# Robotic lawn mower for small gardens

**Who and why**
- For owners of lawns up to 400 m² who don't want to mow every week.
- We sell it under our own brand in DIY stores; a contract manufacturer delivers it assembled and tested.

**What it does**
- Mows by itself inside a buried boundary wire, 180 mm per pass.
- Cutting height set by hand, without tools, from 35 mm or less to 50 mm or more.
- Drives at 0.3 m/s or faster and climbs 40% slopes.
- Runs 2.5 hours per charge.
- Notices obstacles 200 mm or taller before touching them, survives bumping into the rest, and goes home when it rains.

**Safety and handling**
- EN 50636-2-107.
- Stop control on top. Blades at rest within 2 s of a stop or a lift.
- Carried with one gloved hand; the grip takes a 200 N jerk.
- The owner changes blades and battery with hand tools.

**Limits**
- No larger than 650 x 450 x 300 mm (length, width, height); no heavier than 11 kg.
- IP66: it lives outdoors and gets hosed down.

**Must fit our existing dock**
- It charges 21 V packs at 2 A.
- Its paddle is 18.5 mm wide, 14 mm high and 55 mm long, centred 102 mm above the ground, with a contact strip on each side. It floats sideways by 1 mm. Nothing behind it stands higher than 115 mm.
- The mower may arrive up to 20 mm off centre to either side.

**Business**
- 20,000 a year.
- Factory cost under 170 euros, without the dock.

The designer's answer:

## What the slope and the dock ask for

At 9.8 kg the mower weighs 96 N. On a 40% slope 36 N pulls it back, and rolling in grass takes about 0.15 x 89 = 13 N more. That is 49 N at the wheels. The dock fixes two things: a charging opening 102 mm above the ground, and a mower that keeps that height. Hosing calls for one closed box round the electronics.

## Two driven wheels behind, two castors ahead

Two rear wheels steer by their difference in speed. Four driven wheels would climb better, but each gearmotor weighs 0.72 kg. Two more bring the mower to 11.2 kg, over the limit, and cost two more bridges. A single nose castor would let the mower tip more easily across a slope, so there are two, 184 mm apart.

The gearmotors lie in line on the axle. Their inner ends are 116 mm apart, which takes the battery's 98 mm, its bay and about 2 mm of air on each side. The pack's weight thus lies near the driven wheels. Further back it would lighten the nose on a climb.

The cutter sits between the axles. Its blade circle clears a swivelling castor wheel by 24 mm. The price is an uncut strip: the body reaches 201 mm to each side and the blades 90 mm, so 111 mm stays uncut along a wall.

## Wheel drive

Each wheel needs 49 N x 0.101 m / 2 = 2.5 N m. The gearmotor gives 4.5 N m continuously and 8 N m at peak, at 33 rpm, which is 0.35 m/s on a 202 mm wheel. If one wheel has to push alone on the slope it needs 5 N m, which is inside the peak but not the continuous rating.

A die-cast flange carries a 15 x 24 x 5 ball bearing only 8.5 mm from the wheel's middle plane, so the gearbox sees little bending. A lip seal lies outside the bearing and an O-ring at the tub. A 12 mm hexagon, 17 mm long, drives the glass-filled wheel core. Peak torque presses its flats with about 10 MPa on average.

## Blades that give way

A rigid steel bar, 180 x 40 x 2 mm, would store about 17 J at 3,100 rpm and deliver it to whatever it hits. Three loose blades of 2.3 g carry 0.7 J each and swing back. Each pulls on its screw with 0.0023 kg x 0.072 m x (325 rad/s)² = 17 N. A 52 mm motor drives the disc directly; 0.18 N m at 3,100 rpm is 58 W.

A guard hangs from the motor's cup, so its foot is 4 mm below the blades at every height. It closes the rear 210° and is open ahead, where grass comes in. A comb skirt hangs from the body further out.

## Setting the height without moving the body

Raising the body on its wheels would be simple, but even the 15 mm asked for would carry the charging opening past the paddle, which has about 2 mm to spare above and below. So only the cutter moves. Its cup has a six-start thread with 36 mm lead, and a sleeve turned by the knob through 300° gives 30 mm, from 30 to 60 mm.

Such a steep thread can run down by itself. About 1 kg of cutter turns it with 10 N x 0.036 m / 2π = 0.06 N m. A ball plunger clicking into seven dimples should hold 0.14 N m, still to be tested. A sliding seal round the 64 mm cup would run in clippings, so an EPDM bellows clamped at both rims closes the gap.

## A sealed box under a separate shell

Making the visible shell the watertight housing would put hatch, wheel openings and stop control into the seal line. Instead a tub and lid form the box, with a silicone ring squeezed from 3 to 2.4 mm by 16 screws. The shell sheds water and gives the shape.

A floating shell with bump switches is the usual way to feel a collision. It needs suspension, travel and more sealed sensors, and the cost aim decides against it. The shell is fixed; wheel currents and an inertial sensor report a hit. A knock brings 0.5 x 9.8 kg x (0.35 m/s)² = 0.6 J. The polypropylene band at the front takes it from low things such as stumps; a tree trunk meets the shell's nose first, which stands 6 mm further forward. Two ultrasonic heads under the brow look for taller things first.

## Stop, lift and rain

The red stop bar is about 110 mm wide and hinged on two arms, so it can't jam askew. A magnet in its leg works two Hall switches through 2 mm of lid, so the lid needs no hole there. Each castor can drop 10 mm, which takes a magnet away from an identical Hall board. One board design thus serves three places. Two steel electrodes on the roof sense rain.

## Finding the paddle

The slot is 66 mm wide, and a funnel behind it narrows to 20 mm before two sprung bronze contacts. The band's strip under the slot is only about 3 mm high, so the port has a sill close behind it.

## Materials and making

At 20,000 a year nearly all the plastics are injection moulded, mostly with 2.5 to 3 mm walls and drafted faces. ASA goes where the sun reaches large surfaces, cheaper ABS mostly where it is covered or painted. Polypropylene is used for band, skirt and castor wheels; glass-filled polypropylene for tub, handle, guard and wheel cores; glass-filled nylon for castor forks, cutter cup and disc. The shell is drawn square to its bonnet, tilted 12.8°, so only the sensor window needs a side core.

Stems, axles, electrodes and blade screws are headed from wire, contacts are stamped, and the disc hub is turned because it has to run true. Motors, battery, display, keypad, ultrasonic heads, bearings and shaft seals are bought.

## Leads

The main board lies over the battery, and most leads plug into it. Those of the nose sensors gather on a narrow board across the nose, which also carries the two coils that sense the boundary wire. Round leads from outside pass slit grommets in 18 mm holes that let the plugs through. The blade motor's lead has a loop for the 30 mm of travel. The ultrasonic leads are tied to two bosses at the nose, which keeps their slack away from the blades.

## Assembly and service

Bellows, guide drum and cutter go into the tub first, then drives, castors, charging port and boards. The lid closes the box. Band, skirt, tail cover, handle, guard and disc follow, then stop bar, shell, hatch, wheels and battery. Blades come last. The owner reaches the battery under a cover with six screws. For the blades, a screwdriver through the disc locks it, and a 3 mm hexagon key and fresh thread locker do the rest.

## Check against the brief

**Met:** cut 180 mm; height 30 to 60 mm (35 to 50 asked); speed 0.35 m/s (0.3 asked); size 566 x 402 x 259 mm (limit 650 x 450 x 300); mass 9.8 kg (limit 11); 21 V pack charged at 2 A; stop control on top; blade and battery change.

**Dock offset:** the slot takes the paddle up to about 23 mm off centre. Whether the funnel then draws the nose into line is to be tested. Length and height fit: the 55 mm paddle reaches about 6 mm past the contacts' bends, and the shell's nose begins almost 120 mm above the ground, over the dock's 115 mm.

**Slope:** torque is met. Grip is to be tested: with an estimated 80 N on the driven wheels, the tread needs a friction of 0.6, which wet grass may not give. Should it slip, the tread needs deeper lugs or the driven wheels more weight.

**Run time:** to be tested, and at risk. Ten cells hold about 18 V x 4 Ah = 72 Wh, so 2.5 hours allows 29 W on average, half the blade motor's rating. A higher measured draw calls for a larger pack and bay. **400 m²:** to be tested; a full run sweeps 570 m² before overlap.

**Stopping in 2 s:** missed for a lift by the tail. After a press on the stop bar or a lift of the nose it is estimated at 1.3 s, to be tested. The castors feel a lifted nose only; a lift by the tail handle relies on the inertial sensor. That one has to allow the 22° lean of a 40% slope and may leave the blades running under a lifted tail, so before release the tail needs a sensor that feels the driven wheels leave the ground, wherever the mower is gripped, shown to stop the blades within 2 s. The model doesn't have this sensor: the drives are bolted fast to the tub, so nothing moves when their wheels hang free. Still to be worked out is whether the drives get a short sprung travel, with seals that allow it, or their flanges a gauge for the wheels' load, and how either tells a lift from a bump.

**Handle:** room for a gloved hand isn't shown yet. There are about 44 mm ahead of the bar and 32 mm above it, but only 22 mm between the bar and the tail cover's rim, where the hand goes in. If a thick glove sticks there, the rim must rise or the bar sit lower. Stress is about 24 MPa in a 200 N pull to the rear by hand calculation. An upward jerk, which bends the arms where they leave the tub, is still to be worked out; both are to be confirmed by a pull test.

**EN 50636-2-107:** missed as long as a lift by the tail may leave the blades running, for it asks that a lift stops them; the rest of it is to be tested.

**To be tested:** IP66, boundary, obstacle and rain sensing, soft collisions, which a fixed shell may miss, and the shell's nose in a hard one. If soft hits do go unnoticed, the shell has to float on bump switches after all.

**Cost:** not costed, so the 170 euros stay open until quotes for parts and assembly are added up. Two drives instead of four, the fixed shell, the shared Hall board and ABS in place of ASA under cover serve it.

design.py (build123d, millimetres) builds the pieces and their assembly, and ends with product, the parts list, where each made piece names the folder of its shop programs. Its other words: bodies: what moves as one, the first standing still; joins: how the copies of a body hold; joints: a tree, each at 0 in the pose drawn; holds_by: the pair that keeps a setting, or hand, or load; lifted: off the floor for this move; flexible: thin and springy; stops: copies that meet at the end of a range; couples: gears, screws, belts and cables; followers: pushed along until they touch; rolls: how it runs on the floor; springs: their two ends; cables: drawn only; order: each copy with the way it comes from, and how far; show: about six seconds of the product at work; along: threaded on before the wire is fixed; slings: cloth or cord fast to two bodies; yearly: how many are made in a year; spec: the ratings, loads, sizes and flows of such a product; turn: leaves its place by turning; drives: what moves each axis. Part 1 of 4:

FILE: design.py
"""Robotic lawn mower: two driven wheels, two castors, one disc with three swinging blades."""
import functools
from math import acos, atan2, cos, degrees, hypot, radians, sin, sqrt, tan

from build123d import *

# The nose points to -x; the origin lies on the ground under the rear axle.

SIDES = (-1, 1)  # left, right
WALL = 3
THIN = 2.5
DRAFT = 1.5
SHUT_OFF = 4  # the lean of edges at which one half of a mould closes on the other
GAP = 0.3
INSIDE_R, ROOT_R = WALL / 2, 0.8  # where walls meet, and at the roots of ribs
OUTSIDE_R = INSIDE_R + WALL
BOSS, PILOT, CLEAR = 8.2, 3.1, 4.4  # for 3.9 thread-forming screws
SMALL_BOSS, SMALL_PILOT, SMALL_CLEAR = 6.2, 2.3, 3.3  # for 2.9 thread-forming screws
PCB = 1.6

# Shell: the corners of its facets
BROW = Vector(-364, 154, 186)
RIDGE = Vector(-42, 114, 259)
HAUNCH = Vector(101, 152, 228)
HAUNCH_R, FLANK_LEAN = 5, 14
BONNET_ANGLE = degrees(atan2(RIDGE.Z - BROW.Z, RIDGE.X - BROW.X))
NOSE_TOP = [(-421, 0), (-408.5, 45), (-392.5, 90), (-378, 126), (-368, 147)]
NOSE_BELT = [(-413, 0), (-409, 37), (-400, 80), (-386, 121), (-364, 151)]
NOSE_HEM = [(-415, 0), (-411, 37), (-402, 80), (-389, 124), (-366, 157)]
CREASE_BELT_X, CREASE_HEM_X = -328, -320
TAIL = [(143, 0), (138, 32), (124, 88), (101, 153), (90, 184)]
TAIL_LIP_LEAN = 15
BELT_X, BELT_Z, BELT_SLOPE = -130, 131, 0.04  # the seam between shell and band
BAND_H = 31
ARCH_TOP_X, ARCH_FOOT_X = -98, -141  # where the flare leaves the flank
ARCH_TOP = Vector(-88, 167, 208.5)
ARCH_FOOT_Y, ARCH_FOOT_Z = 200.5, 105
ARCH_END = Vector(100, 156, 226)
WHEEL_OPENING = [(-122, 90), (-82, 203), (101, 220), (190, 200), (190, 90)]
INBOARD_X, INBOARD_HALF = (-130, 107), 120  # the opening spares what lies here: the well's floor and the panel's cups
STRIP_T = 1.2
SCOOP = [(-216, 76), (-82, 92), (-82, 114), (-216, 125)]
SCOOP_FLOOR = 220.5
RECESS = [(-11, 0), (4, 81), (113, 116)]  # foot of the walls round the rear panel
RECESS_LEAN = 25
PANEL_Z, PANEL_SLOPE = 238.2, 0.125
PANEL_SCREWS = [(x, s * y) for x, y in ((17, 73), (92, 84)) for s in SIDES]
PANEL_BOSS_H = 8
SPRUE_AT, SPRUE_D = (-150, -59), 6.5  # drilled out of the well's floor

# Sonar pod, under the brow
POD_HALF, POD_BACK = 81, -395
POD_DEPTH, POD_CORNERS = (4, 29.5), (3, 13)  # its upper and lower edge under the bonnet, and their corners
POD_PLAY, POD_SCREW_X, POD_SCREW_Y, POD_BOSS, POD_TAB = 0.15, -387.5, 30, 10.5, 2.7
SONAR_D, SONAR_Y, SONAR_Z = 14, 66, 163
SONAR_L = 16

# Hatch
HATCH_W = 133
HINGE_X, HINGE_DEPTH = -236, 7
HATCH_NOSE, WELL_NOSE = 5, 9  # ahead of the hinge
HATCH_OPEN = 100
HINGE_PIN, HINGE_PIN_L, HINGE_HOLE = 3, 10, 3.25  # ISO 8745: its grooved half grips the lug, its plain half runs in the hole
LUG_Y, LUG_T = 40, 5
ARM_T, ARM_Y, ARM_TOP, ARM_STOP_Z = 5, 48, 3.3, (182, 190)  # the hinge arms, whose tails stop against the console
WELL_W, WELL_REAR = 134.6, -28
DRAIN_W, DRAIN_H = 20, 6
CATCHES = [(-42, s * 38) for s in SIDES]
CATCH_Z = 242

# Stop bar and rain sensor
STOP_OUTLINE = [(26, 49), (57, 55), (75, 49)]
STOP_X, STOP_TOP, STOP_BEVEL, STOP_BLEND = 50, 240.5, 2.8, 1.5
STOP_FOOT, STOP_GAP = 220, 0.8
STOP_PIVOT, STOP_SWING = Vector(-8, 0, 225), 5  # the bar swings on two arms and sinks 5 at its middle
STOP_ARM_Y, STOP_LUG_Y, STOP_REST_Y = (17, 42), 42.3, 45
STOP_MAGNET, STOP_MAGNET_Y, STOP_MAGNET_GAP = (10, 10), 24, 1.5  # it lies along x under the pivot, north pole ahead
STOP_SPRINGS = [(STOP_X, s * 28) for s in SIDES]
STOP_SPRING_D, STOP_SPRING_WIRE, STOP_SPRING_FREE = 9, 0.8, 38
RAIN_X, RAIN_W, RAIN_L, RAIN_PITCH = 3, 22, 11, 9
RAIN_FLANGE, GATE_ROOM = 2, 0.8  # the panel leaves room round the holder's flange for the stub of its gate
ELECTRODE_HEAD = (5, 2)
ELECTRODE_D, ELECTRODE_L = 3, 11

# Band and skirt
SLOT_W, SLOT_Z = 66, (92, 112)
BAND_FLANGE = 10
BAND_MOUNTS = [(x, s * y) for x, y in ((-381.5, 52), (-290, 132.5), (-190, 132.5)) for s in SIDES]
SKIRT_H = 41
SKIRT_TOP = [(-396, 0), (-393, 45), (-386, 90), (-372, 128), (-346, 152), (-305, 160)]
SKIRT_FOOT = [(-388, 0), (-386, 45), (-380, 88), (-367, 124), (-342, 148), (-305, 157)]
SKIRT_SCREWS = [(x, s * y) for x, y in ((-400, 44), (-300, 165), (-170, 166)) for s in SIDES]
TEETH, TOOTH_PITCH, TOOTH_GAP, TOOTH_H = 10, 18, 9, 26
EYE_X, EYE_Z, EYE_R = -128, 89, 8
SKIRT_HEEL_X, SKIRT_HEEL_R = -157, 22

# Tail cover and handle
TAIL_COVER = [(139, 0), (134, 32), (121, 86), (104, 142)]
TAIL_COVER_FRONT, TAIL_COVER_Z = 59, (104, 221)
TAIL_MOUNTS = [(95.5, s * y) for y in (25, 85) for s in SIDES]
HANDLE_W, HANDLE_BAR, HANDLE_X, HANDLE_Z = 172, 22, (62, 136), (54, 82)
GRIP, GRIP_Z = [(134, 0), (129, 32), (124, 52), (70, 52)], 114  # room for a gloved hand in the tub and the tail cover
HANDLE_SCREWS = [(x, s * y) for x, y in ((68, 79), (77, 71)) for s in SIDES]

# Tub and lid
TUB_NOSE, TUB_TAIL, TUB_HALF = -374, 88, 125
TUB_OUTLINE = [(TUB_NOSE, 62), (-344, TUB_HALF), (TUB_TAIL, TUB_HALF)]
TUB_CORNER = 20
RIM_Z, TONGUE_H, RIM_FLANGE = 146, 4, 12.5
FRONT_FLOOR, MID_FLOOR, REAR_FLOOR = 118, 80, 62
FRONT_STEP, REAR_STEP = -254, -58
LID_SCREWS = [(x, s * 133) for x in (-322, -235, -152, -48, 48) for s in SIDES] + [(x, s * y) for x, y in ((-382, 25), (-369.5, 90), (96, 55)) for s in SIDES]
LID_SLOT = (6, 4.8)  # takes up the scatter of two large mouldings
SEAL_H, SEAL_SQUEEZE = 3, 0.6
GROOVE_Z = RIM_Z + TONGUE_H + SEAL_H - SEAL_SQUEEZE
DOME_Z = 171
CONSOLE_X, CONSOLE_HALF, CONSOLE_Z, CONSOLE_NOSE = (-223, -22), 68, 194, -246
DESK_X, DESK_HALF, DESK_Z = (-116, -31), 49, 228
SHELL_SCREWS = [(x, s * 58) for x in (-205, -50) for s in SIDES]
STOP_TOWERS, STOP_TOWER_Z = [((17, 77), (14.6, 61), 9), ((-17, 40), (40.6, 56.5), 5)], 208  # x, y and corner, under the springs and under the pivot
DISPLAY_X, DISPLAY_HOLES, DISPLAY_DEPTH = -91, (31, 75), 7.9  # LCD module 1602
WINDOW = (26, 76, 1.5)
KEYPAD_X, KEYPAD, KEYS, KEY_PITCH, KEYPAD_TAIL_X = -62, (24, 80, 0.8), 5, 15, -54.5
VENT_AT = (-280, 0)
RIB, HOUSING_R, HOUSING_Z = 2.2, 77, 106
FRONT_RIB_X, WALL_RIBS = -268, (-280, -205, -115, 42)
SPLASH_X, SPLASH_Y, SPLASH_Z = (-110, 68), 110, 206
GROMMET_HOLE, WIRE_D, WIRE_R = 18, 2.6, 4  # the hole passes the largest plug, JST VH with 3 ways
NOSE_GROMMET, BATTERY_GROMMET, RAIN_GROMMET = (-318, 0), (38.5, 60), (-2, -26)
TIE_W, TIE_T, TIE_HEAD = 2.5, 1, (3.6, 5, 4.7)  # cable tie 2.5 x 100
TIE_Z, TIE_D = 131, BOSS + 0.2  # it holds a sonar's lead to the band's front boss, clear of castor and blades
TIE_LEAD = (TIE_D + WIRE_D) / 2  # from the boss's axis

# Battery
PACK_X, PACK = 12, (69, 98, 42)  # ten 18650 cells
BAY_X, BAY_HALF, BAY_ROOF = (-26, 50), 53, 114
BAY_WING_X, BAY_WING_HALF, BAY_WING_Z = (0, 36), 72, 68  # takes the strap
LEAD_POCKET_X, LEAD_POCKET_Y, PACK_PLUG, PACK_PLUG_Z = 27, 75, (14, 6, 10), 96
COVER_X, COVER_HALF = (-34, 58), 84
COVER_SCREWS = [(x, s * y) for x, y in ((-37, 41), (PACK_X, 87), (61, 41)) for s in SIDES]
GASKET_T, GASKET_GAP = 3, 2  # closed-cell foam, which the six screws squeeze with 240 N
STRAP_X, STRAP_W, STRAP_T, STRAP_PITCH = 16, 18, 1.2, 126
PAD = (50, 20, 6)

# Boards
MAIN_X, MAIN_BOARD, MAIN_Z, MAIN_HOLES, MAIN_REST_Y = 12, (110, 150), 129, (62, 92), 18.5
LOOP_X, LOOP_BOARD, LOOP_Z, LOOP_HOLES = -353, (24, 116), 133, 84
HALL_BOARD, HALL_HOLES, HALL_BOSS_H, HALL_PILOT = (32, 22), 23, 2, 8.6
MAGNET, MAGNET_GAP = (6, 3), 0.6  # to the wall that the sensor lies behind

# Drive wheels
WHEEL_R = 101
WHEEL_Y, TREAD_W = 165, 40
RIM_R, TREAD_R = 86, 93.5
LUGS, LUG_BASE, LUG_TIP, LUG_PHASE = 16, 8.5, 2.5, 3
FACE_Z, FACE_R, FACE_EDGE_Z = 25, 60, 21  # from the wheel's middle plane
WHEEL_WALL, BACK_Z, BACK_HOLE, BACK_SCREW_R, BACK_SEAT = 4, -15, 54, 70, 10
HEX_AF, HEX_L = 12, 17  # the gearmotor's output
ARMS, CAP_R, CAP_PHASE, CAP_T = 5, 72, 135, 3
CAP_CORNER, CAP_BLEND, CAP_CROWN = 1.5, 1, 60
CAP_EDGE = [(53, -72), (58, -74)]  # radius and angle from an arm's tip
CAP_WINDOW = [(60.5, -9), (60.5, -35), (47, -69), (42, -78), (14, -96), (32, -32)]
CAP_SCREW_R, CAP_SCREW_ANGLE, CAP_BOSS_H = 48, -5, 7
COLLAR_Y = 134
GEAR_D, GEAR_L, MOTOR_L, GEAR_PCD, GEAR_PILOT, OUTPUT_D = 42, 46, 46, 36, 22, 15
FLANGE_T, FLANGE_DEPTH, FLANGE_NOSE, FLANGE_PCD, SPIGOT_D = 4, 16, 31.5, 68, 46.8
BEARING_D, BEARING_W, BEARING_PLAY = 24, 5, 0.02  # 6802: pressed into the flange, a slip fit on the output shaft

# Castors
CASTOR_X, CASTOR_Y, TRAIL = -308, 92, 20
CASTOR_R, CASTOR_W = 40, 26
STEM_D, AXLE_D = 8, 6
FORK_GAP, CROWN_Z, FORK_TOP = 30, 84, 98
MOUNT_Z, MOUNT_SCREW_R, MOUNT_FLANGE, MOUNT_ANGLES = (101, 131), 26, 4, (60, 180, 300)
TOWER_D, TOWER_Z, TURRET_D = 30, 147, 12
CASTOR_DROP, STEM_TOP = 10, 150
TURRET_Z = STEM_TOP + 1 + MAGNET_GAP
STOP_WALL, STOP_BOARD_X = 2, -9.7  # the lid between magnet and switches, which lie 3.2 ahead of the pivot
LIFT_BOARD_Z, STOP_BOARD_Z = TURRET_Z + THIN + HALL_BOSS_H, DOME_Z - STOP_WALL - HALL_BOSS_H
STOP_MAGNET_Z = DOME_Z + STOP_MAGNET_GAP + STOP_MAGNET[0] / 2

# Cutter; heights on the moving parts count from the blades
CUTTER_X = -160
CUT_HEIGHT, CUT_RANGE = 45, (30, 60)
CUT_R = 90
BLADE = (35, 18, 0.6)
BLADE_HOLES, SHOULDER_D, SHOULDER_H = 17, 6, 1.2
PIVOT_R = round(sqrt(CUT_R**2 - (BLADE[1] / 2) ** 2) - (BLADE[0] + BLADE_HOLES) / 2, 1)
BLADE_ANGLES = (0, 120, 240)
DISC_R, DISC_Z, DISC_TOP = 70, 3, 12
HUB_D, HUB_TOP, HUB_PILOT_D, HUB_FOOT, HUB_SCREW_R = 38, 18, 14, 7, 13
SHAFT_D, SHAFT_FLAT, JOURNAL_D = 8, 7, 12  # the hub seats on the step between the two diameters
LEAD_IN = (10, 3.5)  # DIN 3760: the cone that opens the seal's lip
INSERT_FLANGE, LOCK_R, LOCK_D = (7.5, 0.8), 56, 6
BLADE_MOTOR_D, BLADE_MOTOR_L, BLADE_MOTOR_PCD, BLADE_LEAD_Z = 52, 56, 38, 72.5
CUP_D, CUP_Z, CUP_BASE, CUP_SLOT_Z = 64, (25, 124), 33, 66
THREAD_Z, THREAD_LEAD, THREAD_STARTS, THREAD_DEPTH = (82, 121), 36, 6, 2.2
THREAD_ROOT, THREAD_CREST = 3.6, 1.6  # widths of a ridge
KEY_W, KEY_Z = 8, 74.5
DRUM_BORE, DRUM_Z, DRUM_SCREW_R, DRUM_PAD, DRUM_ANGLES = 69.6, (95.6, 137), 67.5, 5, range(30, 360, 60)
BELLOWS_T, FOLD_R = 1.2, (36, 51)
BEAD_R, BEAD, BEAD_GAP = (30.5, 57), (3, 2.5), 2  # the bellows' rims, clamped under the cup and under the drum
SLEEVE_TOP, NUT_LUGS, NUT_LUG_ANGLE = CONSOLE_Z - WALL - 0.4, 3, 66
SPINDLE_D, SPINDLE_TOP, SPINDLE_FLAT = 10, 208, 3.8
KNOB_D, KNOB_TOP, POINTER_W, KNOB_STOP_W = 50, 215, 4.4, 3.6
KNOB_TURN = 360 * (CUT_RANGE[1] - CUT_RANGE[0]) / THREAD_LEAD
SETTINGS, DETENT_R, DETENT_DROP, DIMPLE_ANGLE = 7, 16.5, 0.8, 55  # a click at every 5 of height
PLUNGER, PLUNGER_COLLAR, PLUNGER_BALL = (6, 7), (6.5, 1), 5
GUARD_R, GUARD_FOOT, GUARD_PLATE, GUARD_ARC, GUARD_SCREW_R = 97, -4, 15, 210, 24.2  # it hangs on the cup
GUARD_HUB = CUP_Z[0] - BEAD_GAP

# Charging port
PORT_X, FUNNEL_X, PORT_HALF, GUIDE_HALF = (-405, -340), (-403, -376), 13, 10
PORT_SCREWS = [(-352, s * 24) for s in SIDES]
EAR_Z, EAR_T = 111.5, 4.4
EAR_HALF = EAR_T / 2 - (PORT_SCREWS[0][0] - FUNNEL_X[0]) * tan(radians(0.5)) + 0.03  # at the screws
PORT_TOP = EAR_Z + EAR_HALF
SILL = [(-410.8, 12), (-408, 33), (PORT_X[0] + 1, 33.3)]
CONTACT_T, CONTACT_W, CONTACT_Y, CONTACT_SCREW_Y = 0.4, 9, 11, 4.6

# Where the leads plug in, on each board
MAIN_SOCKETS = {"battery": (24, 68), "left motor": (-4, -68), "right motor": (-4, 68), "blade motor": (-48, 0), "charge": (-48, -32), "front": (-49, 34), "display": (50, 24), "keypad": (47, 6), "stop": (50, -12), "rain": (50, -26)}
LOOP_SOCKETS = {"main": (7, 0), "left lift": (7, -26), "right lift": (7, 26), "left sonar": (-7, -26), "right sonar": (-7, 26)}
HALL_SOCKET = (0, 4)
PLUG_H, BATTERY_PITCH = 8, 3.96  # JST VH


def both(half):
    """A closed outline from its half on the right."""
    return [*half, *[(x, -y) for x, y in half[::-1] if y]]


def polar(r, angle):
    return r * cos(radians(angle)), r * sin(radians(angle))


def grid(x, dx, dy):
    return [(x + i * dx / 2, j * dy / 2) for i in SIDES for j in SIDES]


def slab(corners, z0, z1, r=0, draft=DRAFT, grow=0, on=Plane.XY):
    """A drafted block with round corners: full size at z0, narrower toward z1."""
    way = 1 if z1 > z0 else -1
    points = [(x, way * y) for x, y in corners]
    clockwise = sum(a[0] * b[1] - b[0] * a[1] for a, b in zip(points, points[1:] + points[:1])) < 0
    with BuildPart() as block:
        with BuildSketch() as base:
            with BuildLine():
                Polyline(points[::-1] if clockwise else points, close=True)
            make_face()
            if grow:
                offset(amount=grow, kind=Kind.INTERSECTION)
            if r:
                fillet(base.vertices(), max(r + grow, 1))
        extrude(amount=abs(z1 - z0), taper=draft)
    return on.location * Pos(0, 0, z0) * Rot(90 - 90 * way, 0, 0) * block.part


def pad(xs, half, z0, z1, r=0, draft=DRAFT, grow=0, y=0, on=Plane.XY):
    """A rectangular slab."""
    return slab([(xs[0], y - half), (xs[1], y - half), (xs[1], y + half), (xs[0], y + half)], z0, z1, r, draft, grow, on)


def peg(at, d, z0, z1, draft=0.5, on=Plane.XY):
    """A boss or a cored hole: d across at z0, narrower toward z1."""
    base = Plane((*at, z0), x_dir=(1, 0, 0), z_dir=(0, 0, z1 - z0))
    h = abs(z1 - z0)
    return on.location * (Solid.make_cone(d / 2, d / 2 - h * tan(radians(draft)), h, base) if draft else Solid.make_cylinder(d / 2, h, base))


def rib(a, b, z0, z1, t=RIB, on=Plane.XY):
    """A rib from a to b, t thick at its root z0."""
    run = Vector(b) - Vector(a)
    return on.location * Pos(*a) * Rot(0, 0, degrees(atan2(run.Y, run.X))) * pad((0, run.length), t / 2, z0, z1, draft=0.6)


def bore(at, d, z0, z1, on=Plane.XY):
    return peg(at, d, z0, z1, 0, on)


def pilot(at, d, mouth, end, on=Plane.XY):
    """A drafted hole for a thread-forming screw."""
    return peg(at, d + 0.12, mouth, end, 0.55, on)


def block(xs, ys, zs):
    return Solid.make_box(abs(xs[1] - xs[0]), abs(ys[1] - ys[0]), abs(zs[1] - zs[0]), Plane((min(xs), min(ys), min(zs))))


def turned(profile, arc=360, start=0):
    """A body of revolution about z from (radius, z) points."""
    with BuildPart() as body:
        with BuildSketch(Plane.XZ):
            with BuildLine():
                Polyline(profile, close=True)
            make_face()
        revolve(axis=Axis.Z, revolution_arc=arc)
    return Rot(0, 0, start) * body.part


def across(profile, half=250):
    """A side view (x, z) drawn right through the mower."""
    return slab(profile, -half, half, draft=0, on=Plane.XZ)


def trimmed(body, planes, inset=0):
    """What lies behind all the planes, once each is moved in by inset."""
    for plane in planes:
        body = body.split(plane.offset(-inset), Keep.BOTTOM)
    return body


def sharp(part, inside=True, z=(-999, 999)):
    """A part's sharp inside edges, or its sharp outside ones, that lie between two heights."""
    normals, edges = {}, ShapeList()
    for face in part.faces():
        for edge in face.edges():
            normal = face.normal_at(edge @ 0.5)
            other = normals.setdefault(edge, normal)
            if normal.get_angle(other) > 30 and (normal.cross(other).dot(edge % 0.5) < 0) == inside:
                edges.append(edge)
    return edges.filter_by(lambda edge: z[0] - 0.01 < (edge @ 0.5).Z < z[1] + 0.01)


def rounded(body, r, end=-1):
    """A body with the edges of its top rounded, or with end 0 those of its underside."""
    return body.fillet(r, body.faces().sort_by(Axis.Z)[end].edges())


def facet(a, b, c, out):
    normal = (Vector(b) - Vector(a)).cross(Vector(c) - Vector(a)).normalized()
    return Plane(a, z_dir=normal if normal.dot(Vector(out)) > 0 else -normal)


def pair(plane):
    o, n = plane.origin, plane.z_dir
    return [plane, Plane((o.X, -o.Y, o.Z), z_dir=(n.X, -n.Y, n.Z))]


def height(plane, x, y=0):
    o, n = plane.origin, plane.z_dir
    return o.Z - (n.X * (x - o.X) + n.Y * (y - o.Y)) / n.Z


def width(plane, x, z):
    o, n = plane.origin, plane.z_dir
    return o.Y - (n.X * (x - o.X) + n.Z * (z - o.Z)) / n.Y


def sloped(x, z, slope):
    return Plane((x, 0, z), x_dir=(1, 0, slope), z_dir=(-slope, 0, 1))


def sideways(side, x=0, y=0, z=0):
    """A plane on one side of the mower whose normal points outward."""
    return Plane((x, side * y, z), x_dir=(1, 0, 0), z_dir=(0, side, 0))


def moved_in(half, inset):
    """Half a nose outline moved inward."""
    line = [(half[1][0], -half[1][1]), *half, (2 * half[-1][0] - half[-2][0], 2 * half[-1][1] - half[-2][1])]
    ways = [(Vector(b) - Vector(a)).normalized() + (Vector(c) - Vector(b)).normalized() for a, b, c in zip(line, line[1:], line[2:])]
    return [(x + inset * w.Y / w.length, y - inset * w.X / w.length) for (x, y), w in zip(half, ways)]


def hoop(half, end, plane, pointed=False):
    """A closed line on a plane: a curved nose, two straight sides to end, and a straight back."""
    halves = []
    for s in SIDES:
        points = [Vector(x, s * y, height(plane, x)) for x, y in (*half, end)]
        leave = points[1] - points[0] if pointed else Vector(0, s * half[1][1], 0)
        arrive = (points[-2] - points[-3]) * 0.4 if pointed else (points[-2] - points[-3]) * 0.6 + (points[-1] - points[-2]).normalized() * 14
        nose = Edge.make_spline(points[:-1], [leave, arrive], parameters=[float(i) for i in range(len(half))], scale=False)
        halves.append((nose, Edge.make_line(points[-2], points[-1]), points[-1]))
    left, right = halves
    return Wire([right[0], right[1], Edge.make_line(right[2], left[2]), left[1], left[0]])


BONNET = sloped(HINGE_X, RIDGE.Z + (HINGE_X - RIDGE.X) * tan(radians(BONNET_ANGLE)), tan(radians(BONNET_ANGLE)))
RUMP = sloped(RIDGE.X, RIDGE.Z, (HAUNCH.Z - RIDGE.Z) / (HAUNCH.X - RIDGE.X))
SHOULDER = facet(BROW, RIDGE, HAUNCH, (0, 0, 1))
FLANK = facet(BROW, HAUNCH, BROW + Vector(0, sin(radians(FLANK_LEAN)), -cos(radians(FLANK_LEAN))), (0, 1, 0))
BELT = sloped(BELT_X, BELT_Z, BELT_SLOPE)
HEM = sloped(BELT_X, BELT_Z - BAND_H, BELT_SLOPE)
PANEL = sloped(0, PANEL_Z, -PANEL_SLOPE)
RAIN = sloped(RAIN_X, height(PANEL, RAIN_X), -PANEL_SLOPE)
FLARE_TOP = BROW + (HAUNCH - BROW) * ((ARCH_TOP_X - BROW.X) / (HAUNCH.X - BROW.X))
FLARE_FOOT = Vector(ARCH_FOOT_X, width(FLANK, ARCH_FOOT_X, height(HEM, ARCH_FOOT_X)), height(HEM, ARCH_FOOT_X))
FLARE = facet(FLARE_TOP, FLARE_FOOT, ARCH_TOP, (-1, 0, 0))
ARCH_FOOT = FLARE.intersect(Axis((0, ARCH_FOOT_Y, ARCH_FOOT_Z), (1, 0, 0)))
ARCH_LIP = facet(BROW, HAUNCH, ARCH_TOP, (0, 0, 1))
ARCH_FACE = facet(ARCH_TOP, ARCH_FOOT, ARCH_END, (0, 1, 0))
ARCH_SOLE = facet(FLARE_FOOT, ARCH_FOOT, FLARE_FOOT + Vector(1, 0, 0), (0, 0, -1))
HINGE = BONNET.from_local_coords((0, 0, -HINGE_DEPTH))
UPRIGHT = Plane(FLARE_FOOT, z_dir=(FLARE_TOP - FLARE_FOOT).cross(Vector(0, -1, 0)))  # the band ends here


def flank_hoop(nose, crease_x, plane, inset, end_x, pointed=False):
    """The body's outline on a plane, its sides lying in the flanks."""
    crease, end = [(x, width(FLANK.offset(-inset), x, height(plane, x))) for x in (crease_x + inset * pointed, end_x)]
    return hoop([*moved_in([*nose, crease], inset * 1.03)[:-1], crease], end, plane, pointed)


def tail_room(inset):
    """All that lies ahead of the tail's lip."""
    foot = HAUNCH.Z - 40
    planes = []
    for (x0, y0), (x1, y1) in zip(TAIL, TAIL[1:-1]):
        a, b = Vector(x0, y0, height(RUMP, x0)), Vector(x1, y1, height(RUMP, x1))
        planes += pair(facet(a, b, a + Vector(tan(radians(TAIL_LIP_LEAN)), 0, -1), (1, 0, 0)))
    return trimmed(block((-450, 200), (-230, 230), (foot - 120, 320)), planes, inset)


@functools.cache
def hull(inset=0):
    """The shell's outer body with both wheel arches, or the room inside it."""
    belt = BELT.offset(-1 if inset else 0)
    with BuildPart() as arch:
        add(block((-170, 150), (135, 210), (80, 240)))
        split(bisect_by=ARCH_FACE.offset(-inset), keep=Keep.BOTTOM)
        add(tail_room(inset), mode=Mode.INTERSECT)
        fillet(arch.edges().sort_by(lambda edge: edge.distance_to(ARCH_END))[0], HAUNCH_R - inset)
        for plane in (FLARE, ARCH_LIP, RUMP):
            split(bisect_by=plane.offset(-inset), keep=Keep.BOTTOM)
        if inset:
            fillet(arch.edges().filter_by(lambda edge: (edge @ 0.5).Y > HAUNCH.Y).filter_by_position(Axis.Z, ARCH_TOP.Z, HAUNCH.Z).sort_by(SortBy.LENGTH)[-1], INSIDE_R)
        split(bisect_by=ARCH_SOLE.offset(1 if inset else 0), keep=Keep.BOTTOM)
        split(bisect_by=FLANK.offset(-8 if inset else -WALL), keep=Keep.TOP)
        if not inset:  # under the seam the band is the flank
            add(trimmed(block((-180, 160), (130, 215), (70, 150)), (BELT, FLANK.offset(0.2))), mode=Mode.SUBTRACT)
    with BuildPart() as body:
        add(Solid.make_loft([flank_hoop(NOSE_BELT, CREASE_BELT_X, belt, inset, 170), flank_hoop(NOSE_TOP, BROW.X, BONNET.offset(-inset), inset, 170, True)], ruled=True))
        for plane in (RUMP, *pair(SHOULDER)):
            split(bisect_by=plane.offset(-inset), keep=Keep.BOTTOM)
        add(tail_room(inset), mode=Mode.INTERSECT)
        add([arch.part, arch.part.mirror(Plane.XZ)])
    return body.part


@functools.cache
def recess(grow=0, depth=WALL):
    """The hollow that the rear panel lies in."""
    planes = []
    for (x0, y0), (x1, y1) in zip(RECESS, RECESS[1:]):
        a, b = Vector(x0, y0, height(PANEL, x0)), Vector(x1, y1, height(PANEL, x1))
        outward = Vector(y0 - y1, x1 - x0, 0).normalized()
        planes += pair(facet(a, b, a + outward * tan(radians(RECESS_LEAN)) + Vector(0, 0, 1), outward))
    return trimmed(block((-60, 180), (-170, 170), (190, 280)), planes, -grow).split(PANEL.offset(-depth - grow), Keep.TOP)


@functools.cache
def deck(inset):
    """All that lies under the middle of the top."""
    return trimmed(block((-270, 30), (-80, 80), (180, 270)), (BONNET, RUMP), inset) - recess(inset, 20)


def well(grow=0):
    """The well under the hatch."""
    floor, top = CONSOLE_Z + WALL - grow, RIDGE.Z + 5
    nose = BONNET.from_local_coords((-WELL_NOSE, 0, 0))
    front = Plane(nose, z_dir=-polar_xz(BONNET_ANGLE + 1))
    flanks = pair(facet(nose + Vector(0, WELL_W / 2, 0), RIDGE + Vector(0, WELL_W / 2 - RIDGE.Y, 0), nose + Vector(0, WELL_W / 2 - tan(radians(1)), -1), (0, 1, 0)))
    return trimmed(block((-280, WELL_REAR + grow), (-80, 80), (floor, top)), (front, *flanks), -grow)


def well_drain():
    """The notch that lets rain out at the foot of the well's rear wall."""
    return pad((WELL_REAR - WALL, WELL_REAR + 2 * WALL), DRAIN_W / 2, CONSOLE_Z - 1, CONSOLE_Z + DRAIN_H, draft=SHUT_OFF)


def inboard():
    """The room between the wheel arches, ahead of the tail's lip."""
    return block(INBOARD_X, (-INBOARD_HALF, INBOARD_HALF), (DOME_Z, RIDGE.Z))


def polar_xz(angle):
    return Vector(cos(radians(angle)), 0, sin(radians(angle)))


def scoops(grow=0):
    return [slab([(x, s * y) for x, y in SCOOP], SCOOP_FLOOR + 30, SCOOP_FLOOR - grow, r=1, draft=1, grow=grow + 0.3) for s in SIDES]


def panel_seat(x):
    """Where a boss of the rear panel stands on the shell."""
    return round(height(PANEL, x) - WALL - PANEL_BOSS_H, 1)


def panel_cups(grow=0):
    return [peg(at, 16 + 2 * grow, panel_seat(at[0]) + 12 - grow * 0.3, panel_seat(at[0]) - grow, 16) for at in PANEL_SCREWS]


def hatch_ledge(grow=0):
    """The sunk ledge under the hatch's rear end."""
    return block((WELL_REAR - 2, 20), (-WELL_W / 2 - grow, WELL_W / 2 + grow), (220, 270)).split(PANEL.offset(-WALL - grow), Keep.TOP) - deck(WALL + grow)


def along_pull(at):
    """A plane square to the way in which the shell and the hatch leave their moulds."""
    return Plane(at, x_dir=BONNET.x_dir, z_dir=BONNET.z_dir)


def opening(xs, half, floor, r):
    """A window through a floor of the shell, whose middle plane is given."""
    ends = [BONNET.to_local_coords(Vector(x, 0, height(floor, x))).X for x in xs]
    return trimmed(pad(ends, half, -120, 20, r, draft=0, on=BONNET), [floor, Plane(floor.origin, z_dir=-floor.z_dir)], -WALL / 2 - 0.3)


def arm_slots(grow=0):
    """Where the tails of the hinge arms pass the well's front wall."""
    return [pad((-WELL_NOSE - WALL - 2, 0), ARM_T / 2 + 3, -30, grow - WALL - 0.2, draft=SHUT_OFF, grow=grow, y=s * ARM_Y, on=BONNET) for s in SIDES]


def pod_window(grow=0, higher=0):
    """The opening under the brow, drawn along the bonnet."""
    top, foot = grow + higher - POD_DEPTH[0], -grow - POD_DEPTH[1]
    with BuildPart() as window:
        with BuildSketch(Plane(BONNET.from_local_coords((-192, 0, 0)), x_dir=(0, 1, 0), z_dir=BONNET.x_dir)) as outline:
            with Locations((0, (top + foot) / 2)):
                Rectangle(2 * (POD_HALF + grow), top - foot)
            for row, r in zip((-1, 0), POD_CORNERS):
                fillet(outline.vertices().group_by(Axis.Y)[row], max(r + grow, 1))
        extrude(amount=42, taper=0.6)
    return window.part


POD_SCREWS = [along_pull((POD_SCREW_X, s * POD_SCREW_Y, height(BONNET, POD_SCREW_X))) for s in SIDES]
POD_SEAT, POD_HEAD = [POD_SCREWS[1].from_local_coords((0, 0, -depth)) for depth in (POD_BOSS, POD_BOSS + POD_TAB)]
POD_TAB_TOP = sloped(POD_SEAT.X, POD_SEAT.Z, -0.02)
SONAR_ON = Plane((POD_BACK, 0, SONAR_Z), x_dir=(0, 1, 0), z_dir=(1, 0, 0))


def make_sonar_pod():
    wall, end = POD_BACK + THIN, POD_SEAT.X + 4.6
    hollow = pod_window(-POD_PLAY - THIN, 10).split(SONAR_ON, Keep.BOTTOM)
    with BuildPart() as pod:
        add(pod_window(-POD_PLAY) & hull())
        split(bisect_by=Plane.YZ.offset(wall), keep=Keep.BOTTOM)
        add(hollow.fillet(ROOT_R, hollow.faces().sort_by(Axis.X)[-1].edges()), mode=Mode.SUBTRACT)
        for s in SIDES:  # tabs for its screws
            tab = pad((s * POD_SCREW_Y - 5, s * POD_SCREW_Y + 5), 12, THIN - 1, end - POD_BACK, draft=1, on=SONAR_ON)
            add(tab.split(POD_TAB_TOP, Keep.BOTTOM).split(BONNET.offset(-POD_BOSS - POD_TAB), Keep.TOP))
            add(bore(((POD_SEAT.X + POD_HEAD.X) / 2, s * POD_SCREW_Y), SMALL_CLEAR + 0.5, POD_HEAD.Z - 2, POD_SEAT.Z + 1), mode=Mode.SUBTRACT)
            add(bore((s * SONAR_Y, 0), SONAR_D + 0.2, -1, THIN + 1, SONAR_ON), mode=Mode.SUBTRACT)
    return pod.part


def make_shell():
    ledge_nose, under_top = CONSOLE_X[0] + 11, (CONSOLE_Z, RIDGE.Z)
    between_scoops = lambda edge: abs((edge @ 0.5).Y) < SCOOP[2][1]
    with BuildPart() as room:  # its outside edges are the shell's inside corners
        add(hull(WALL))
        fillet(sharp(room.part, False, (BELT_Z + 15, RIDGE.Z)).filter_by(lambda edge: (edge @ 0.5).X < ARCH_TOP.X or (edge @ 0.5).Z > HAUNCH.Z), INSIDE_R)
        add([*scoops(WALL), well(WALL)], mode=Mode.SUBTRACT)  # the walls behind every hollow in the top
        fillet(sharp(room.part, False, under_top).filter_by(between_scoops).filter_by(lambda edge: (edge @ 0.5).X < 0), INSIDE_R)
        add([recess(WALL), hatch_ledge(WALL)], mode=Mode.SUBTRACT)
        fillet(sharp(room.part, False, under_top).filter_by(between_scoops).filter_by(lambda edge: edge.length > WELL_W / 2), INSIDE_R)
        add([cup.split(PANEL.offset(-WALL), Keep.BOTTOM) for cup in panel_cups(THIN)], mode=Mode.SUBTRACT)
        fillet(room.edges(Select.LAST).filter_by(GeomType.ELLIPSE), ROOT_R)
    with BuildPart() as hollows:
        add(well())
        fillet(hollows.edges().filter_by_position(Axis.X, ledge_nose, 0).filter_by_position(Axis.Z, 0, RIDGE.Z), INSIDE_R)
        add(well().split(Plane.YZ.offset(ledge_nose + 1), Keep.BOTTOM))  # the open hatch passes these corners
        add([rounded(scoop, ROOT_R, 0) for scoop in scoops()])
    with BuildPart() as shell:
        add(hull())
        add(room.part, mode=Mode.SUBTRACT)
        add(across(WHEEL_OPENING) - inboard(), mode=Mode.SUBTRACT)
        grid_ribs = [*[((-124, y), (-36, y)) for y in range(-100, 101, 50)], *[((x, -100.8), (x, 100.8)) for x in (-123.2, -80, -36.8)]]
        add([rib(a, b, 0.5 - WALL, -WALL - 6, 1.6, BONNET) for a, b in grid_ribs])  # ribs under the bonnet
        add([hollows.part, rounded(recess(), ROOT_R, 0), hatch_ledge(), *[rounded(cup, ROOT_R, 0) for cup in panel_cups()]], mode=Mode.SUBTRACT)
        add(pod_window(), mode=Mode.SUBTRACT)
        add([peg((0, 0), SMALL_BOSS + 0.2, 0.5 - WALL, -POD_BOSS - 2, 0.6, on).split(POD_TAB_TOP, Keep.TOP) for on in POD_SCREWS])
        add([pilot((0, 0), SMALL_PILOT, -POD_BOSS - 1, 0.2 - WALL, on) for on in POD_SCREWS], mode=Mode.SUBTRACT)
        floor, under_panel = Plane.XY.offset(CONSOLE_Z + WALL / 2), PANEL.offset(-1.5 * WALL)
        add(opening((HINGE.X - 5, WELL_REAR - 1.2), DESK_HALF + 2, floor, 3), mode=Mode.SUBTRACT)  # the console comes through here
        add(opening((HINGE.X - 5.1, ledge_nose), HATCH_W / 2 + GAP, floor, 1), mode=Mode.SUBTRACT)  # lets the shell lift off over the open hatch
        add([*arm_slots(), well_drain()], mode=Mode.SUBTRACT)
        add(opening((STOP_X - 31, STOP_X + 32), 62, under_panel, 8), mode=Mode.SUBTRACT)  # room for the stop bar
        add(opening((RAIN_X - 5.5, RAIN_X + 4.5), RAIN_PITCH, under_panel, 2), mode=Mode.SUBTRACT)  # for the rain leads
        add([bore((0, 0), CLEAR + 0.6, -2.5, 2.5, along_pull((*at, floor.origin.Z))) for at in SHELL_SCREWS], mode=Mode.SUBTRACT)
        add(bore((0, 0), SPRUE_D, -3, 3, along_pull((*SPRUE_AT, floor.origin.Z))), mode=Mode.SUBTRACT)
        add([bore((0, 0), SMALL_CLEAR + 0.4, -2, 2, along_pull((*at, panel_seat(at[0]) - THIN / 2))) for at in PANEL_SCREWS], mode=Mode.SUBTRACT)
    return shell.part


def hinge_plane(side, at=HINGE):
    return sideways(side, at.X, 0, at.Z)


def make_hatch():
    root = HINGE_DEPTH - WALL / 2
    wall = [Vector(CONSOLE_X[0] + (z - RIM_Z - 5) * tan(radians(1)), 0, z) - HINGE for z in ARM_STOP_Z]
    tip, heel = [(p.X, p.Z) for p in (p.rotate(Axis.Y, HATCH_OPEN + BONNET_ANGLE) for p in wall)]
    arm = [(0.2 - HATCH_NOSE, root - 0.5), (-8, ARM_TOP), (tip[0], ARM_TOP), tip, heel, (-6, -9.5), (12, -9.5), (30, root)]
    web = [(8, root), (8, -9), (24, -9), (120, -4), (190, 2), (190, root)]
    with BuildPart() as hatch:
        add(deck(0) - deck(WALL))
        add(pad((-HATCH_NOSE, 270), HATCH_W / 2, -90, 2, r=3, draft=0, on=BONNET), mode=Mode.INTERSECT)
        add(block((WELL_REAR, 40), (-80, 80), (180, 280)).split(PANEL.offset(GAP), Keep.BOTTOM), mode=Mode.SUBTRACT)
        add(pad((-22, 0), 12, height(PANEL, -12) - 4, height(PANEL, -12) + 9, draft=8), mode=Mode.SUBTRACT)  # finger notch
        for s in SIDES:
            add(pad((14, 190), 0.9, -WALL + 0.5, -WALL - 4, draft=1, y=s * 55, on=BONNET))  # rib
            for side_view, t in ((arm, ARM_T), (web, RIB)):  # hinge arm
                add(along_pull(HINGE).location * (across(side_view, 60) & rib((-40, s * ARM_Y), (200, s * ARM_Y), HINGE_DEPTH - 1, -11, t)))
        fillet(sharp(hatch.part).filter_by(lambda edge: abs(BONNET.to_local_coords(edge @ 0.5).Z + WALL) < 0.01 or edge.length > HATCH_W / 2), ROOT_R)
        add([bore((0, 0), HINGE_HOLE, LUG_Y, ARM_Y + ARM_T / 2 + 1, hinge_plane(s)) for s in SIDES], mode=Mode.SUBTRACT)
        for at in CATCHES:  # magnet sockets
            socket = catch_plane(at)
            add(peg((0, 0), 8.8, socket.to_local_coords(Vector(*at, height(BONNET, at[0]))).Z - 2.2, 0, 1, socket))
            add([bore((0, 0), 6.1, -1, 3, socket), peg((0, 0), 4.8, 3, 10, 1, socket)], mode=Mode.SUBTRACT)
    return hatch.part


def catch_plane(at):
    """The face of a magnet in the hatch."""
    return along_pull((*at, CATCH_Z + 1.5))


def stop_outline(z0, z1, grow=0, draft=1):
    return slab(both(STOP_OUTLINE), z0, z1, r=4, draft=draft, grow=grow)


def rain_pocket(grow, z0, z1, on=Plane.XY):
    return pad((-RAIN_L / 2, RAIN_L / 2), RAIN_W / 2, z0, z1, r=1.5, draft=0, grow=grow, on=on)


def make_rear_panel():
    collar_z = STOP_FOOT + THIN
    with BuildPart() as panel:
        add(recess(-GAP, WALL + GAP))
        split(bisect_by=PANEL, keep=Keep.BOTTOM)
        add(tail_room(GAP), mode=Mode.INTERSECT)
        split(bisect_by=Plane.YZ.offset(TAIL[0][0] - 0.5), keep=Keep.BOTTOM)  # a small flat at the tip for the gate
        add(stop_outline(height(PANEL, 0), collar_z, STOP_GAP + THIN).split(PANEL.offset(-1), Keep.BOTTOM))  # the stop bar rests against this collar
        fillet(sharp(panel.part), ROOT_R)
        for at in PANEL_SCREWS:
            add(peg(at, SMALL_BOSS + 0.2, height(PANEL, at[0]) - 2, panel_seat(at[0])))
            add(pilot(at, SMALL_PILOT, panel_seat(at[0]), panel_seat(at[0]) + PANEL_BOSS_H + 0.5), mode=Mode.SUBTRACT)
        add(stop_outline(collar_z - 1, STOP_TOP, STOP_GAP), mode=Mode.SUBTRACT)
        add([rain_pocket(0.1, -WALL - 1, 1, RAIN), rain_pocket(RAIN_FLANGE + GATE_ROOM, -WALL - 1, -WALL / 2, RAIN)], mode=Mode.SUBTRACT)
    return panel.part


STOP_DOWN = Plane(Pos(STOP_PIVOT) * Rot(0, STOP_SWING, 0) * Pos(0, 0, STOP_FOOT - STOP_PIVOT.Z))  # the bar's underside when it is pressed
STOP_MAGNET_ON = Plane((STOP_PIVOT.X, STOP_MAGNET_Y, STOP_MAGNET_Z), x_dir=(0, 1, 0), z_dir=(1, 0, 0))


def stop_leg(z0, z1, grow=0):
    """The hollow leg that carries the magnet, or with grow the room in it."""
    half = STOP_MAGNET[0] / 2 + THIN
    return pad((STOP_PIVOT.X - half, STOP_PIVOT.X + half), half, z0, z1, r=2, draft=0.55, grow=grow, y=STOP_MAGNET_Y)


def make_stop_bar():
    (x, _, z), (inner, outer), (d, length) = STOP_PIVOT, STOP_ARM_Y, STOP_MAGNET
    front, flange_top = STOP_OUTLINE[0][0], STOP_FOOT + THIN
    ear = [(x - 5, flange_top - 1), (x - 4.4, z + 2.5), (x - 2, z + 4.5), (x + 2, z + 4.5), (front - 6, flange_top - 0.5), (front - 6, flange_top - 1)]
    web = [(x - 3, STOP_FOOT + 1), (x - 2.8, STOP_FOOT - 3), (front - 6, STOP_FOOT - 6.5), (front + 6, STOP_FOOT - 6.5), (front + 20, STOP_TOP - 2), (front + 3, STOP_TOP - 2), (front + 1.5, STOP_TOP - 4), (front + 1.5, STOP_FOOT + 1)]
    with BuildPart() as bar:
        add(stop_outline(STOP_FOOT + 1, STOP_TOP))
        chamfer(bar.edges().group_by(Axis.Z)[-1], STOP_BEVEL)
        fillet(bar.edges().filter_by(lambda edge: edge.bounding_box().size.Z < 0.01 and edge.center().Z > flange_top), STOP_BLEND)
        add(stop_outline(STOP_FOOT, flange_top, 2.5))  # stops under the panel
        fillet(sharp(bar.part, z=(flange_top, flange_top)), STOP_GAP - 0.2)
        add(rounded(stop_outline(STOP_FOOT - 1, STOP_TOP - WALL, -THIN), THIN / 2), mode=Mode.SUBTRACT)
        for s in SIDES:  # the arms
            line = [(end, s * (outer - LUG_T / 2 - 0.1)) for end in (x - 6, front + 22)]
            add(pad((x - 8, front - 1), (outer - inner) / 2 + 0.5, STOP_FOOT, flange_top, draft=1, y=s * (inner + outer - 1) / 2))
            add([across(ear) & rib(*line, flange_top - 1, z + 5, LUG_T), across(web) & rib(*line, STOP_TOP - 2, STOP_FOOT - 7, THIN)])
            add(bore((0, 0), HINGE_HOLE, outer - LUG_T - 1, outer + 1, hinge_plane(s, STOP_PIVOT)), mode=Mode.SUBTRACT)
        add(stop_leg(STOP_FOOT + 0.5, STOP_MAGNET_Z - d / 2))
        fillet(sharp(bar.part).filter_by(lambda edge: (edge @ 0.5).Z < STOP_FOOT + 0.1 or (edge @ 0.5).X > front), ROOT_R)
        for at in STOP_SPRINGS:
            add(peg(at, 7, STOP_TOP - 2, STOP_TOP - WALL - 6, 1))
            add(peg(at, 4, STOP_TOP - WALL - 7, STOP_TOP - WALL, 1), mode=Mode.SUBTRACT)
        add([stop_leg(flange_top + 1, STOP_MAGNET_Z + d / 2 + THIN, -THIN), bore((x, STOP_MAGNET_Y), 4, STOP_MAGNET_Z, STOP_FOOT)], mode=Mode.SUBTRACT)  # the leg drains past the magnet
        add([bore((0, 0), d + 0.1, -length / 2 - 0.05, length / 2 + 0.05, STOP_MAGNET_ON), pad((-d / 2 - 0.05, d / 2 + 0.05), d / 2, -length / 2 - 0.05, length / 2 + 0.05, draft=0, y=-d / 2, on=STOP_MAGNET_ON)], mode=Mode.SUBTRACT)
    return bar.part


def make_rain_holder():
    with BuildPart() as holder:
        add([rain_pocket(0, -WALL, -0.6), rain_pocket(RAIN_FLANGE, -WALL, -WALL / 2 - 0.05)])
        for s in SIDES:
            add(peg((0, s * RAIN_PITCH / 2), 6.4, -WALL + 0.5, -WALL - 4, 1))
            add(bore((0, s * RAIN_PITCH / 2), ELECTRODE_D - 0.04, -WALL - 5, 0), mode=Mode.SUBTRACT)
    return holder.part


def make_rain_electrode():
    r, (d, h) = ELECTRODE_D / 2, ELECTRODE_HEAD
    with BuildPart() as pin:
        add(turned([(0, -ELECTRODE_L), (r - 0.3, -ELECTRODE_L), (r, 0.5 - ELECTRODE_L), (r, 0), (d / 2, 0), (d / 2, h), (0, h)]))
        fillet(pin.edges().group_by(Axis.Z)[-1].filter_by(GeomType.CIRCLE), 0.8)
    return pin.part


STRIP_PLANE = Plane(FLARE_FOOT, x_dir=FLARE_TOP - FLARE_FOOT, z_dir=FLARE.z_dir)


def make_side_strip():
    corners = [tuple(STRIP_PLANE.to_local_coords(p))[:2] for p in (FLARE_FOOT, FLARE_TOP, ARCH_TOP, ARCH_FOOT)]
    with BuildPart() as strip:
        add(slab(corners, 0, STRIP_T, r=1.6, draft=0, grow=-0.6))
    return strip.part


def band_body(inset=0, sink=0):
    """The band's outer body, or with inset the room inside it."""
    return Solid.make_loft([flank_hoop(NOSE_HEM, CREASE_HEM_X, HEM.offset(-1 if inset else 0), inset, -100), flank_hoop(NOSE_BELT, CREASE_BELT_X, BELT.offset(-sink), inset, -100)], ruled=True)


def band_seat(x):
    """Where a tab of the band lies under the tub."""
    return round(height(BELT, x) - 0.8, 1)


def skirt_seat(x):
    """Where a boss of the band stands on the skirt."""
    return round(height(HEM, x) + THIN + 0.3, 1)

def make_bumper_band():
    with BuildPart() as band:
        add(band_body())
        add(band_body(WALL, WALL), mode=Mode.SUBTRACT)
        add(Solid.make_loft([flank_hoop(NOSE_BELT, CREASE_BELT_X, BELT.offset(dz), BAND_FLANGE - dz * 0.2, -100) for dz in (-WALL - 1, 1)], ruled=True), mode=Mode.SUBTRACT)
        split(bisect_by=UPRIGHT.offset(-GAP), keep=Keep.BOTTOM)
        add(block((-146, -100), (-170, 170), (110, 140)), mode=Mode.SUBTRACT)  # the flange stops short of the wheel
        for x, y in BAND_MOUNTS:  # tabs to the tub
            z, s = band_seat(x), 1 if y > 0 else -1
            xs, ys = ((x - 19, x + 6), (y - 8, y + 8)) if abs(y) < 100 else ((x - 12, x + 12), (y - s * 6, s * 166))
            add(block(xs, ys, (z - WALL, z)))
            if abs(y) > 100:
                add([pad((x + dx - 1, x + dx + 1), 20.5, z - 1, z - 11, draft=1, y=s * 148) for dx in (-9, 9)])
            add(bore((x, y), CLEAR, z - 4, z + 1), mode=Mode.SUBTRACT)
        for at in SKIRT_SCREWS:
            add(peg(at, SMALL_BOSS + 0.5, height(BELT, at[0]) - 1, skirt_seat(at[0])))
            add([pilot(at, SMALL_PILOT, skirt_seat(at[0]), skirt_seat(at[0]) + 8.5), peg(at, 3.4, height(BELT, at[0]) + 1, skirt_seat(at[0]) + 10.5, 0.6)], mode=Mode.SUBTRACT)
        add([charging_slot(), block((PORT_X[0] - 0.6, -390), (-38, 38), (100, 130))], mode=Mode.SUBTRACT)
    return band.part


NOSE_ON = Plane((0, 0, sum(SLOT_Z) / 2), x_dir=(0, 1, 0), z_dir=(1, 0, 0))  # looks from the dock into the slot


def charging_slot(to=-403):
    return pad((-SLOT_W / 2, SLOT_W / 2), (SLOT_Z[1] - SLOT_Z[0]) / 2, -418, to, r=3, draft=2, grow=0.3, on=NOSE_ON)


def skirt_body(inset=0):
    """The skirt's outer body, or with inset the room inside it."""
    past = 1 if inset else 0
    hoops = []
    for line, dz in ((SKIRT_FOOT, -SKIRT_H - past), (SKIRT_TOP, THIN + past)):
        side = line[-1][1] - inset
        hoops.append(hoop([*moved_in(line, inset)[:-1], (line[-1][0], side)], (-95, side), HEM.offset(dz)))
    return Solid.make_loft(hoops, ruled=True)


EYE_Y = SKIRT_TOP[-1][1] - 0.6  # the skirt's outer face at its rear screws
OUTRIGGER_Y = EYE_Y - WALL - 0.6


def make_comb_skirt():
    foot, heel = [height(HEM, x) - SKIRT_H for x in (SKIRT_FOOT[0][0], SKIRT_HEEL_X)]
    gaps = [(i - TEETH / 2) * TOOTH_PITCH for i in range(TEETH + 1)]
    with BuildPart() as rear_end:
        with BuildSketch(Plane.XZ) as side:
            with BuildLine():
                Polyline((-200, 30), (-90, 30), (-90, 110), (EYE_X + 19, 110), (EYE_X + 18, EYE_Z - EYE_R + 1), (EYE_X - 14, EYE_Z - EYE_R), (SKIRT_HEEL_X, heel + 0.4), (-200, heel - 4), close=True)
            make_face()
            fillet(side.vertices().filter_by(lambda v: abs(v.X - SKIRT_HEEL_X) < 1), SKIRT_HEEL_R)
        extrude(amount=200, both=True)
    with BuildPart() as comb:
        with BuildSketch(Plane.YZ.offset(-420)) as teeth:
            with BuildLine():
                ends = ((-TOOTH_GAP / 2 - 0.5, foot + 0.6), (-TOOTH_GAP / 2 + 0.5, foot + TOOTH_H), (TOOTH_GAP / 2 - 0.5, foot + TOOTH_H), (TOOTH_GAP / 2 + 0.5, foot + 0.6))
                Polyline((gaps[0] - 16, foot - 5), (gaps[0] - 16, foot - 1), *[(y + dy, z) for y in gaps for dy, z in ends], (gaps[-1] + 16, foot - 1), (gaps[-1] + 16, foot - 5), close=True)
            make_face()
            fillet(teeth.vertices().filter_by(lambda v: v.Y > foot), 3.6)
        extrude(amount=56)
    with BuildPart() as skirt:
        add(skirt_body())
        add(Solid.make_loft([flank_hoop(NOSE_HEM, CREASE_HEM_X, HEM.offset(dz), WALL + 1, -100) for dz in (0, THIN)], ruled=True).split(Plane.YZ.offset(-148), Keep.BOTTOM))
        add(skirt_body(WALL), mode=Mode.SUBTRACT)
        for y in gaps[:-1]:  # a rib behind each tooth
            y += TOOTH_PITCH / 2
            x = SKIRT_FOOT[0][0] + y * y / 950
            add(across([(x + 1.5, foot + 0.8), (x + 11, foot + 0.8), (x + 10.6, foot + 2), (x - 3, foot + TOOTH_H)]) & rib((x - 6, y), (x + 13, y), foot, foot + TOOTH_H + 1, 2.2))
        add([rear_end.part, comb.part], mode=Mode.SUBTRACT)
        for at in SKIRT_SCREWS:
            z = skirt_seat(at[0])
            add(bore(at, SMALL_BOSS, z - 1, z))
            add([bore(at, SMALL_CLEAR, z - 4, z + 1), bore(at, 6, z - 4, z - THIN)], mode=Mode.SUBTRACT)
        for s in SIDES:
            eye = sideways(s, EYE_X, 0, EYE_Z)
            add(pad((-5.5, 5.5), 5.5, OUTRIGGER_Y + 0.02, EYE_Y - 1, draft=0, on=eye))
            add([bore((0, 0), CLEAR, EYE_Y - 5, EYE_Y + 2, eye), bore((0, 0), 8, EYE_Y - 0.5, EYE_Y + 2, eye)], mode=Mode.SUBTRACT)
        add(block((-420, -380), (-38, 38), (SLOT_Z[0] - THIN - 1, 100)), mode=Mode.SUBTRACT)  # the charging port lies here
    return skirt.part


def tail_cover_body(inset=0):
    foot, top = TAIL_COVER_Z
    return slab(both([*TAIL_COVER, (20, TAIL_COVER[-1][1])]), top + inset, foot + inset, r=6, draft=1, grow=-inset)


def grip(foot, grow=0):
    return slab(both(GRIP), foot, GRIP_Z + grow, r=6, draft=1, grow=grow)


def tail_seat(y):
    """Where a screw's head bears on the tail cover."""
    return GRIP_Z if abs(y) < GRIP[-1][1] else TAIL_COVER_Z[0]


def tail_cover_front(grow=0):
    """What the tail cover leaves free ahead of it, for the wheels and the tub."""
    foot, top = TAIL_COVER_Z
    slant = across([(0, 90), (TAIL_COVER_FRONT + 28 + grow, 90), (TAIL_COVER_FRONT - 3 + grow, top + 1), (0, top + 1)])
    return [slant, tub_slab(foot - 1, GRIP_Z + THIN + 0.5, 1 + grow, SHUT_OFF)]


def make_tail_cover():
    foot, top = TAIL_COVER_Z
    with BuildPart() as cover:
        add(tail_cover_body())
        add(tail_cover_body(THIN), mode=Mode.SUBTRACT)
        add(grip(foot + 1, THIN))
        fillet(sharp(cover.part), THIN / 2)
        add(rounded(grip(foot - 1), INSIDE_R), mode=Mode.SUBTRACT)
        split(bisect_by=PANEL.offset(-2 * WALL - GAP), keep=Keep.BOTTOM)
        add(tail_cover_front(), mode=Mode.SUBTRACT)
        add([bore(at, CLEAR, foot - 1, GRIP_Z + 4) for at in TAIL_MOUNTS], mode=Mode.SUBTRACT)
    return cover.part


def handle_body(inset=0):
    """A channel bent to a U, or with inset the room in it."""
    front, rear = HANDLE_X
    foot, top = HANDLE_Z
    half = HANDLE_W / 2
    outside = slab(both([(rear, half - 16), (front + 30, half), (front, half)]), top + inset, foot + inset, r=9, draft=3, grow=-inset)
    inside = slab(both([(rear - HANDLE_BAR, half - 30), (front + 26, half - HANDLE_BAR), (front - 20, half - HANDLE_BAR)]), foot - 1, top + 2 * WALL, r=7, draft=2, grow=inset + 1)
    return outside - inside


def make_handle():
    foot, top = HANDLE_Z
    with BuildPart() as handle:
        add(handle_body())
        add(rounded(handle_body(WALL), INSIDE_R, 0), mode=Mode.SUBTRACT)
        add([peg(at, 9, foot + 1, REAR_FLOOR + 1, 1) for at in HANDLE_SCREWS])
        add(across([(40, REAR_FLOOR), (TUB_TAIL - 1, REAR_FLOOR), (TUB_TAIL + 1, top + 1), (40, top + 1)]), mode=Mode.SUBTRACT)
        add([bore(at, CLEAR, foot - 1, top) for at in HANDLE_SCREWS], mode=Mode.SUBTRACT)
    return handle.part


def tub_slab(z0, z1, grow=0, draft=DRAFT):
    """A slab of the tub's outline at its rim."""
    return slab(both(TUB_OUTLINE), z0, z1, TUB_CORNER, draft, grow)


def castor_screws(side):
    return [(CASTOR_X + x, side * CASTOR_Y + y) for x, y in (polar(MOUNT_SCREW_R, a) for a in MOUNT_ANGLES)]


def round_cutter(r, angles):
    return [(CUTTER_X + x, y) for x, y in (polar(r, a) for a in angles)]


DRUM_SCREWS = round_cutter(DRUM_SCREW_R, DRUM_ANGLES)
FLANGE_SCREWS = [polar(FLANGE_PCD / 2, a) for a in range(45, 360, 90)]
STRAP_SCREWS = [(STRAP_X, s * STRAP_PITCH / 2) for s in SIDES]
MAIN_SCREWS = grid(MAIN_X, *MAIN_HOLES)
LOOP_SCREWS = [(LOOP_X, s * LOOP_HOLES / 2) for s in SIDES]
LIFT_SCREWS = [(CASTOR_X + i * HALL_HOLES / 2, s * CASTOR_Y) for s in SIDES for i in SIDES]
STOP_BOARD_SCREWS = [(STOP_BOARD_X, STOP_MAGNET_Y + s * HALL_HOLES / 2) for s in SIDES]
DISPLAY_SCREWS = grid(DISPLAY_X, *DISPLAY_HOLES)
SEAT_Z, SEAT_R = DRUM_Z[0] - BEAD_GAP, BEAD_R[1] + 5  # of the bellows' upper rim
DETENT_AT = (CUTTER_X - DETENT_R, 0)


def underside(up=0):
    """All that lies under the tub's floor; up moves it into the floor."""
    return across([(-420, FRONT_FLOOR + up), (FRONT_STEP + up, FRONT_FLOOR + up), (FRONT_STEP + 6 + up, MID_FLOOR + up), (REAR_STEP + up, MID_FLOOR + up), (REAR_STEP + 4 + up, REAR_FLOOR + up), (150, REAR_FLOOR + up), (150, 40), (-420, 40)])


def turrets(up=0):
    """The room for each lift magnet, or with up the cap that closes the castor's tower over it."""
    return [peg((CASTOR_X, s * CASTOR_Y), TURRET_D + 2 * up, TOWER_Z - WALL - 1, TURRET_Z + up * THIN / WALL, 1) for s in SIDES]


def bays(up=0):
    """The hollows that open downward in the tub's floor; up moves them into their walls."""
    front, rear = BAY_X
    battery = [(front, -BAY_HALF), (rear, -BAY_HALF), (rear, LEAD_POCKET_Y), (LEAD_POCKET_X, LEAD_POCKET_Y), (LEAD_POCKET_X, BAY_HALF), (front, BAY_HALF)]  # with a pocket for its plug and spare lead
    well = peg((CUTTER_X, 0), 2 * (SEAT_R - WALL + up) + 0.6, MID_FLOOR - 1, SEAT_Z - WALL + up, 1)  # the bellows folds into it, and its seat stands on top
    return [
        *[rounded(peg((CASTOR_X, s * CASTOR_Y), TOWER_D + 2 * up, FRONT_FLOOR - 1, TOWER_Z - WALL + up, 1), INSIDE_R) for s in SIDES],
        *turrets(up),
        well if up else rounded(well, INSIDE_R),
        rounded(grip(REAR_FLOOR - 1, up), INSIDE_R + up),
        pad(BAY_WING_X, BAY_WING_HALF, REAR_FLOOR - 1, BAY_WING_Z + up, r=4, grow=up, draft=1),
        rounded(slab(battery, REAR_FLOOR - 1, BAY_ROOF + up, r=5, grow=up, draft=1), INSIDE_R if up else ROOT_R),  # leaves the grommet a flat seat
    ]


def motor_plane(side):
    return sideways(side, 0, 0, WHEEL_R)
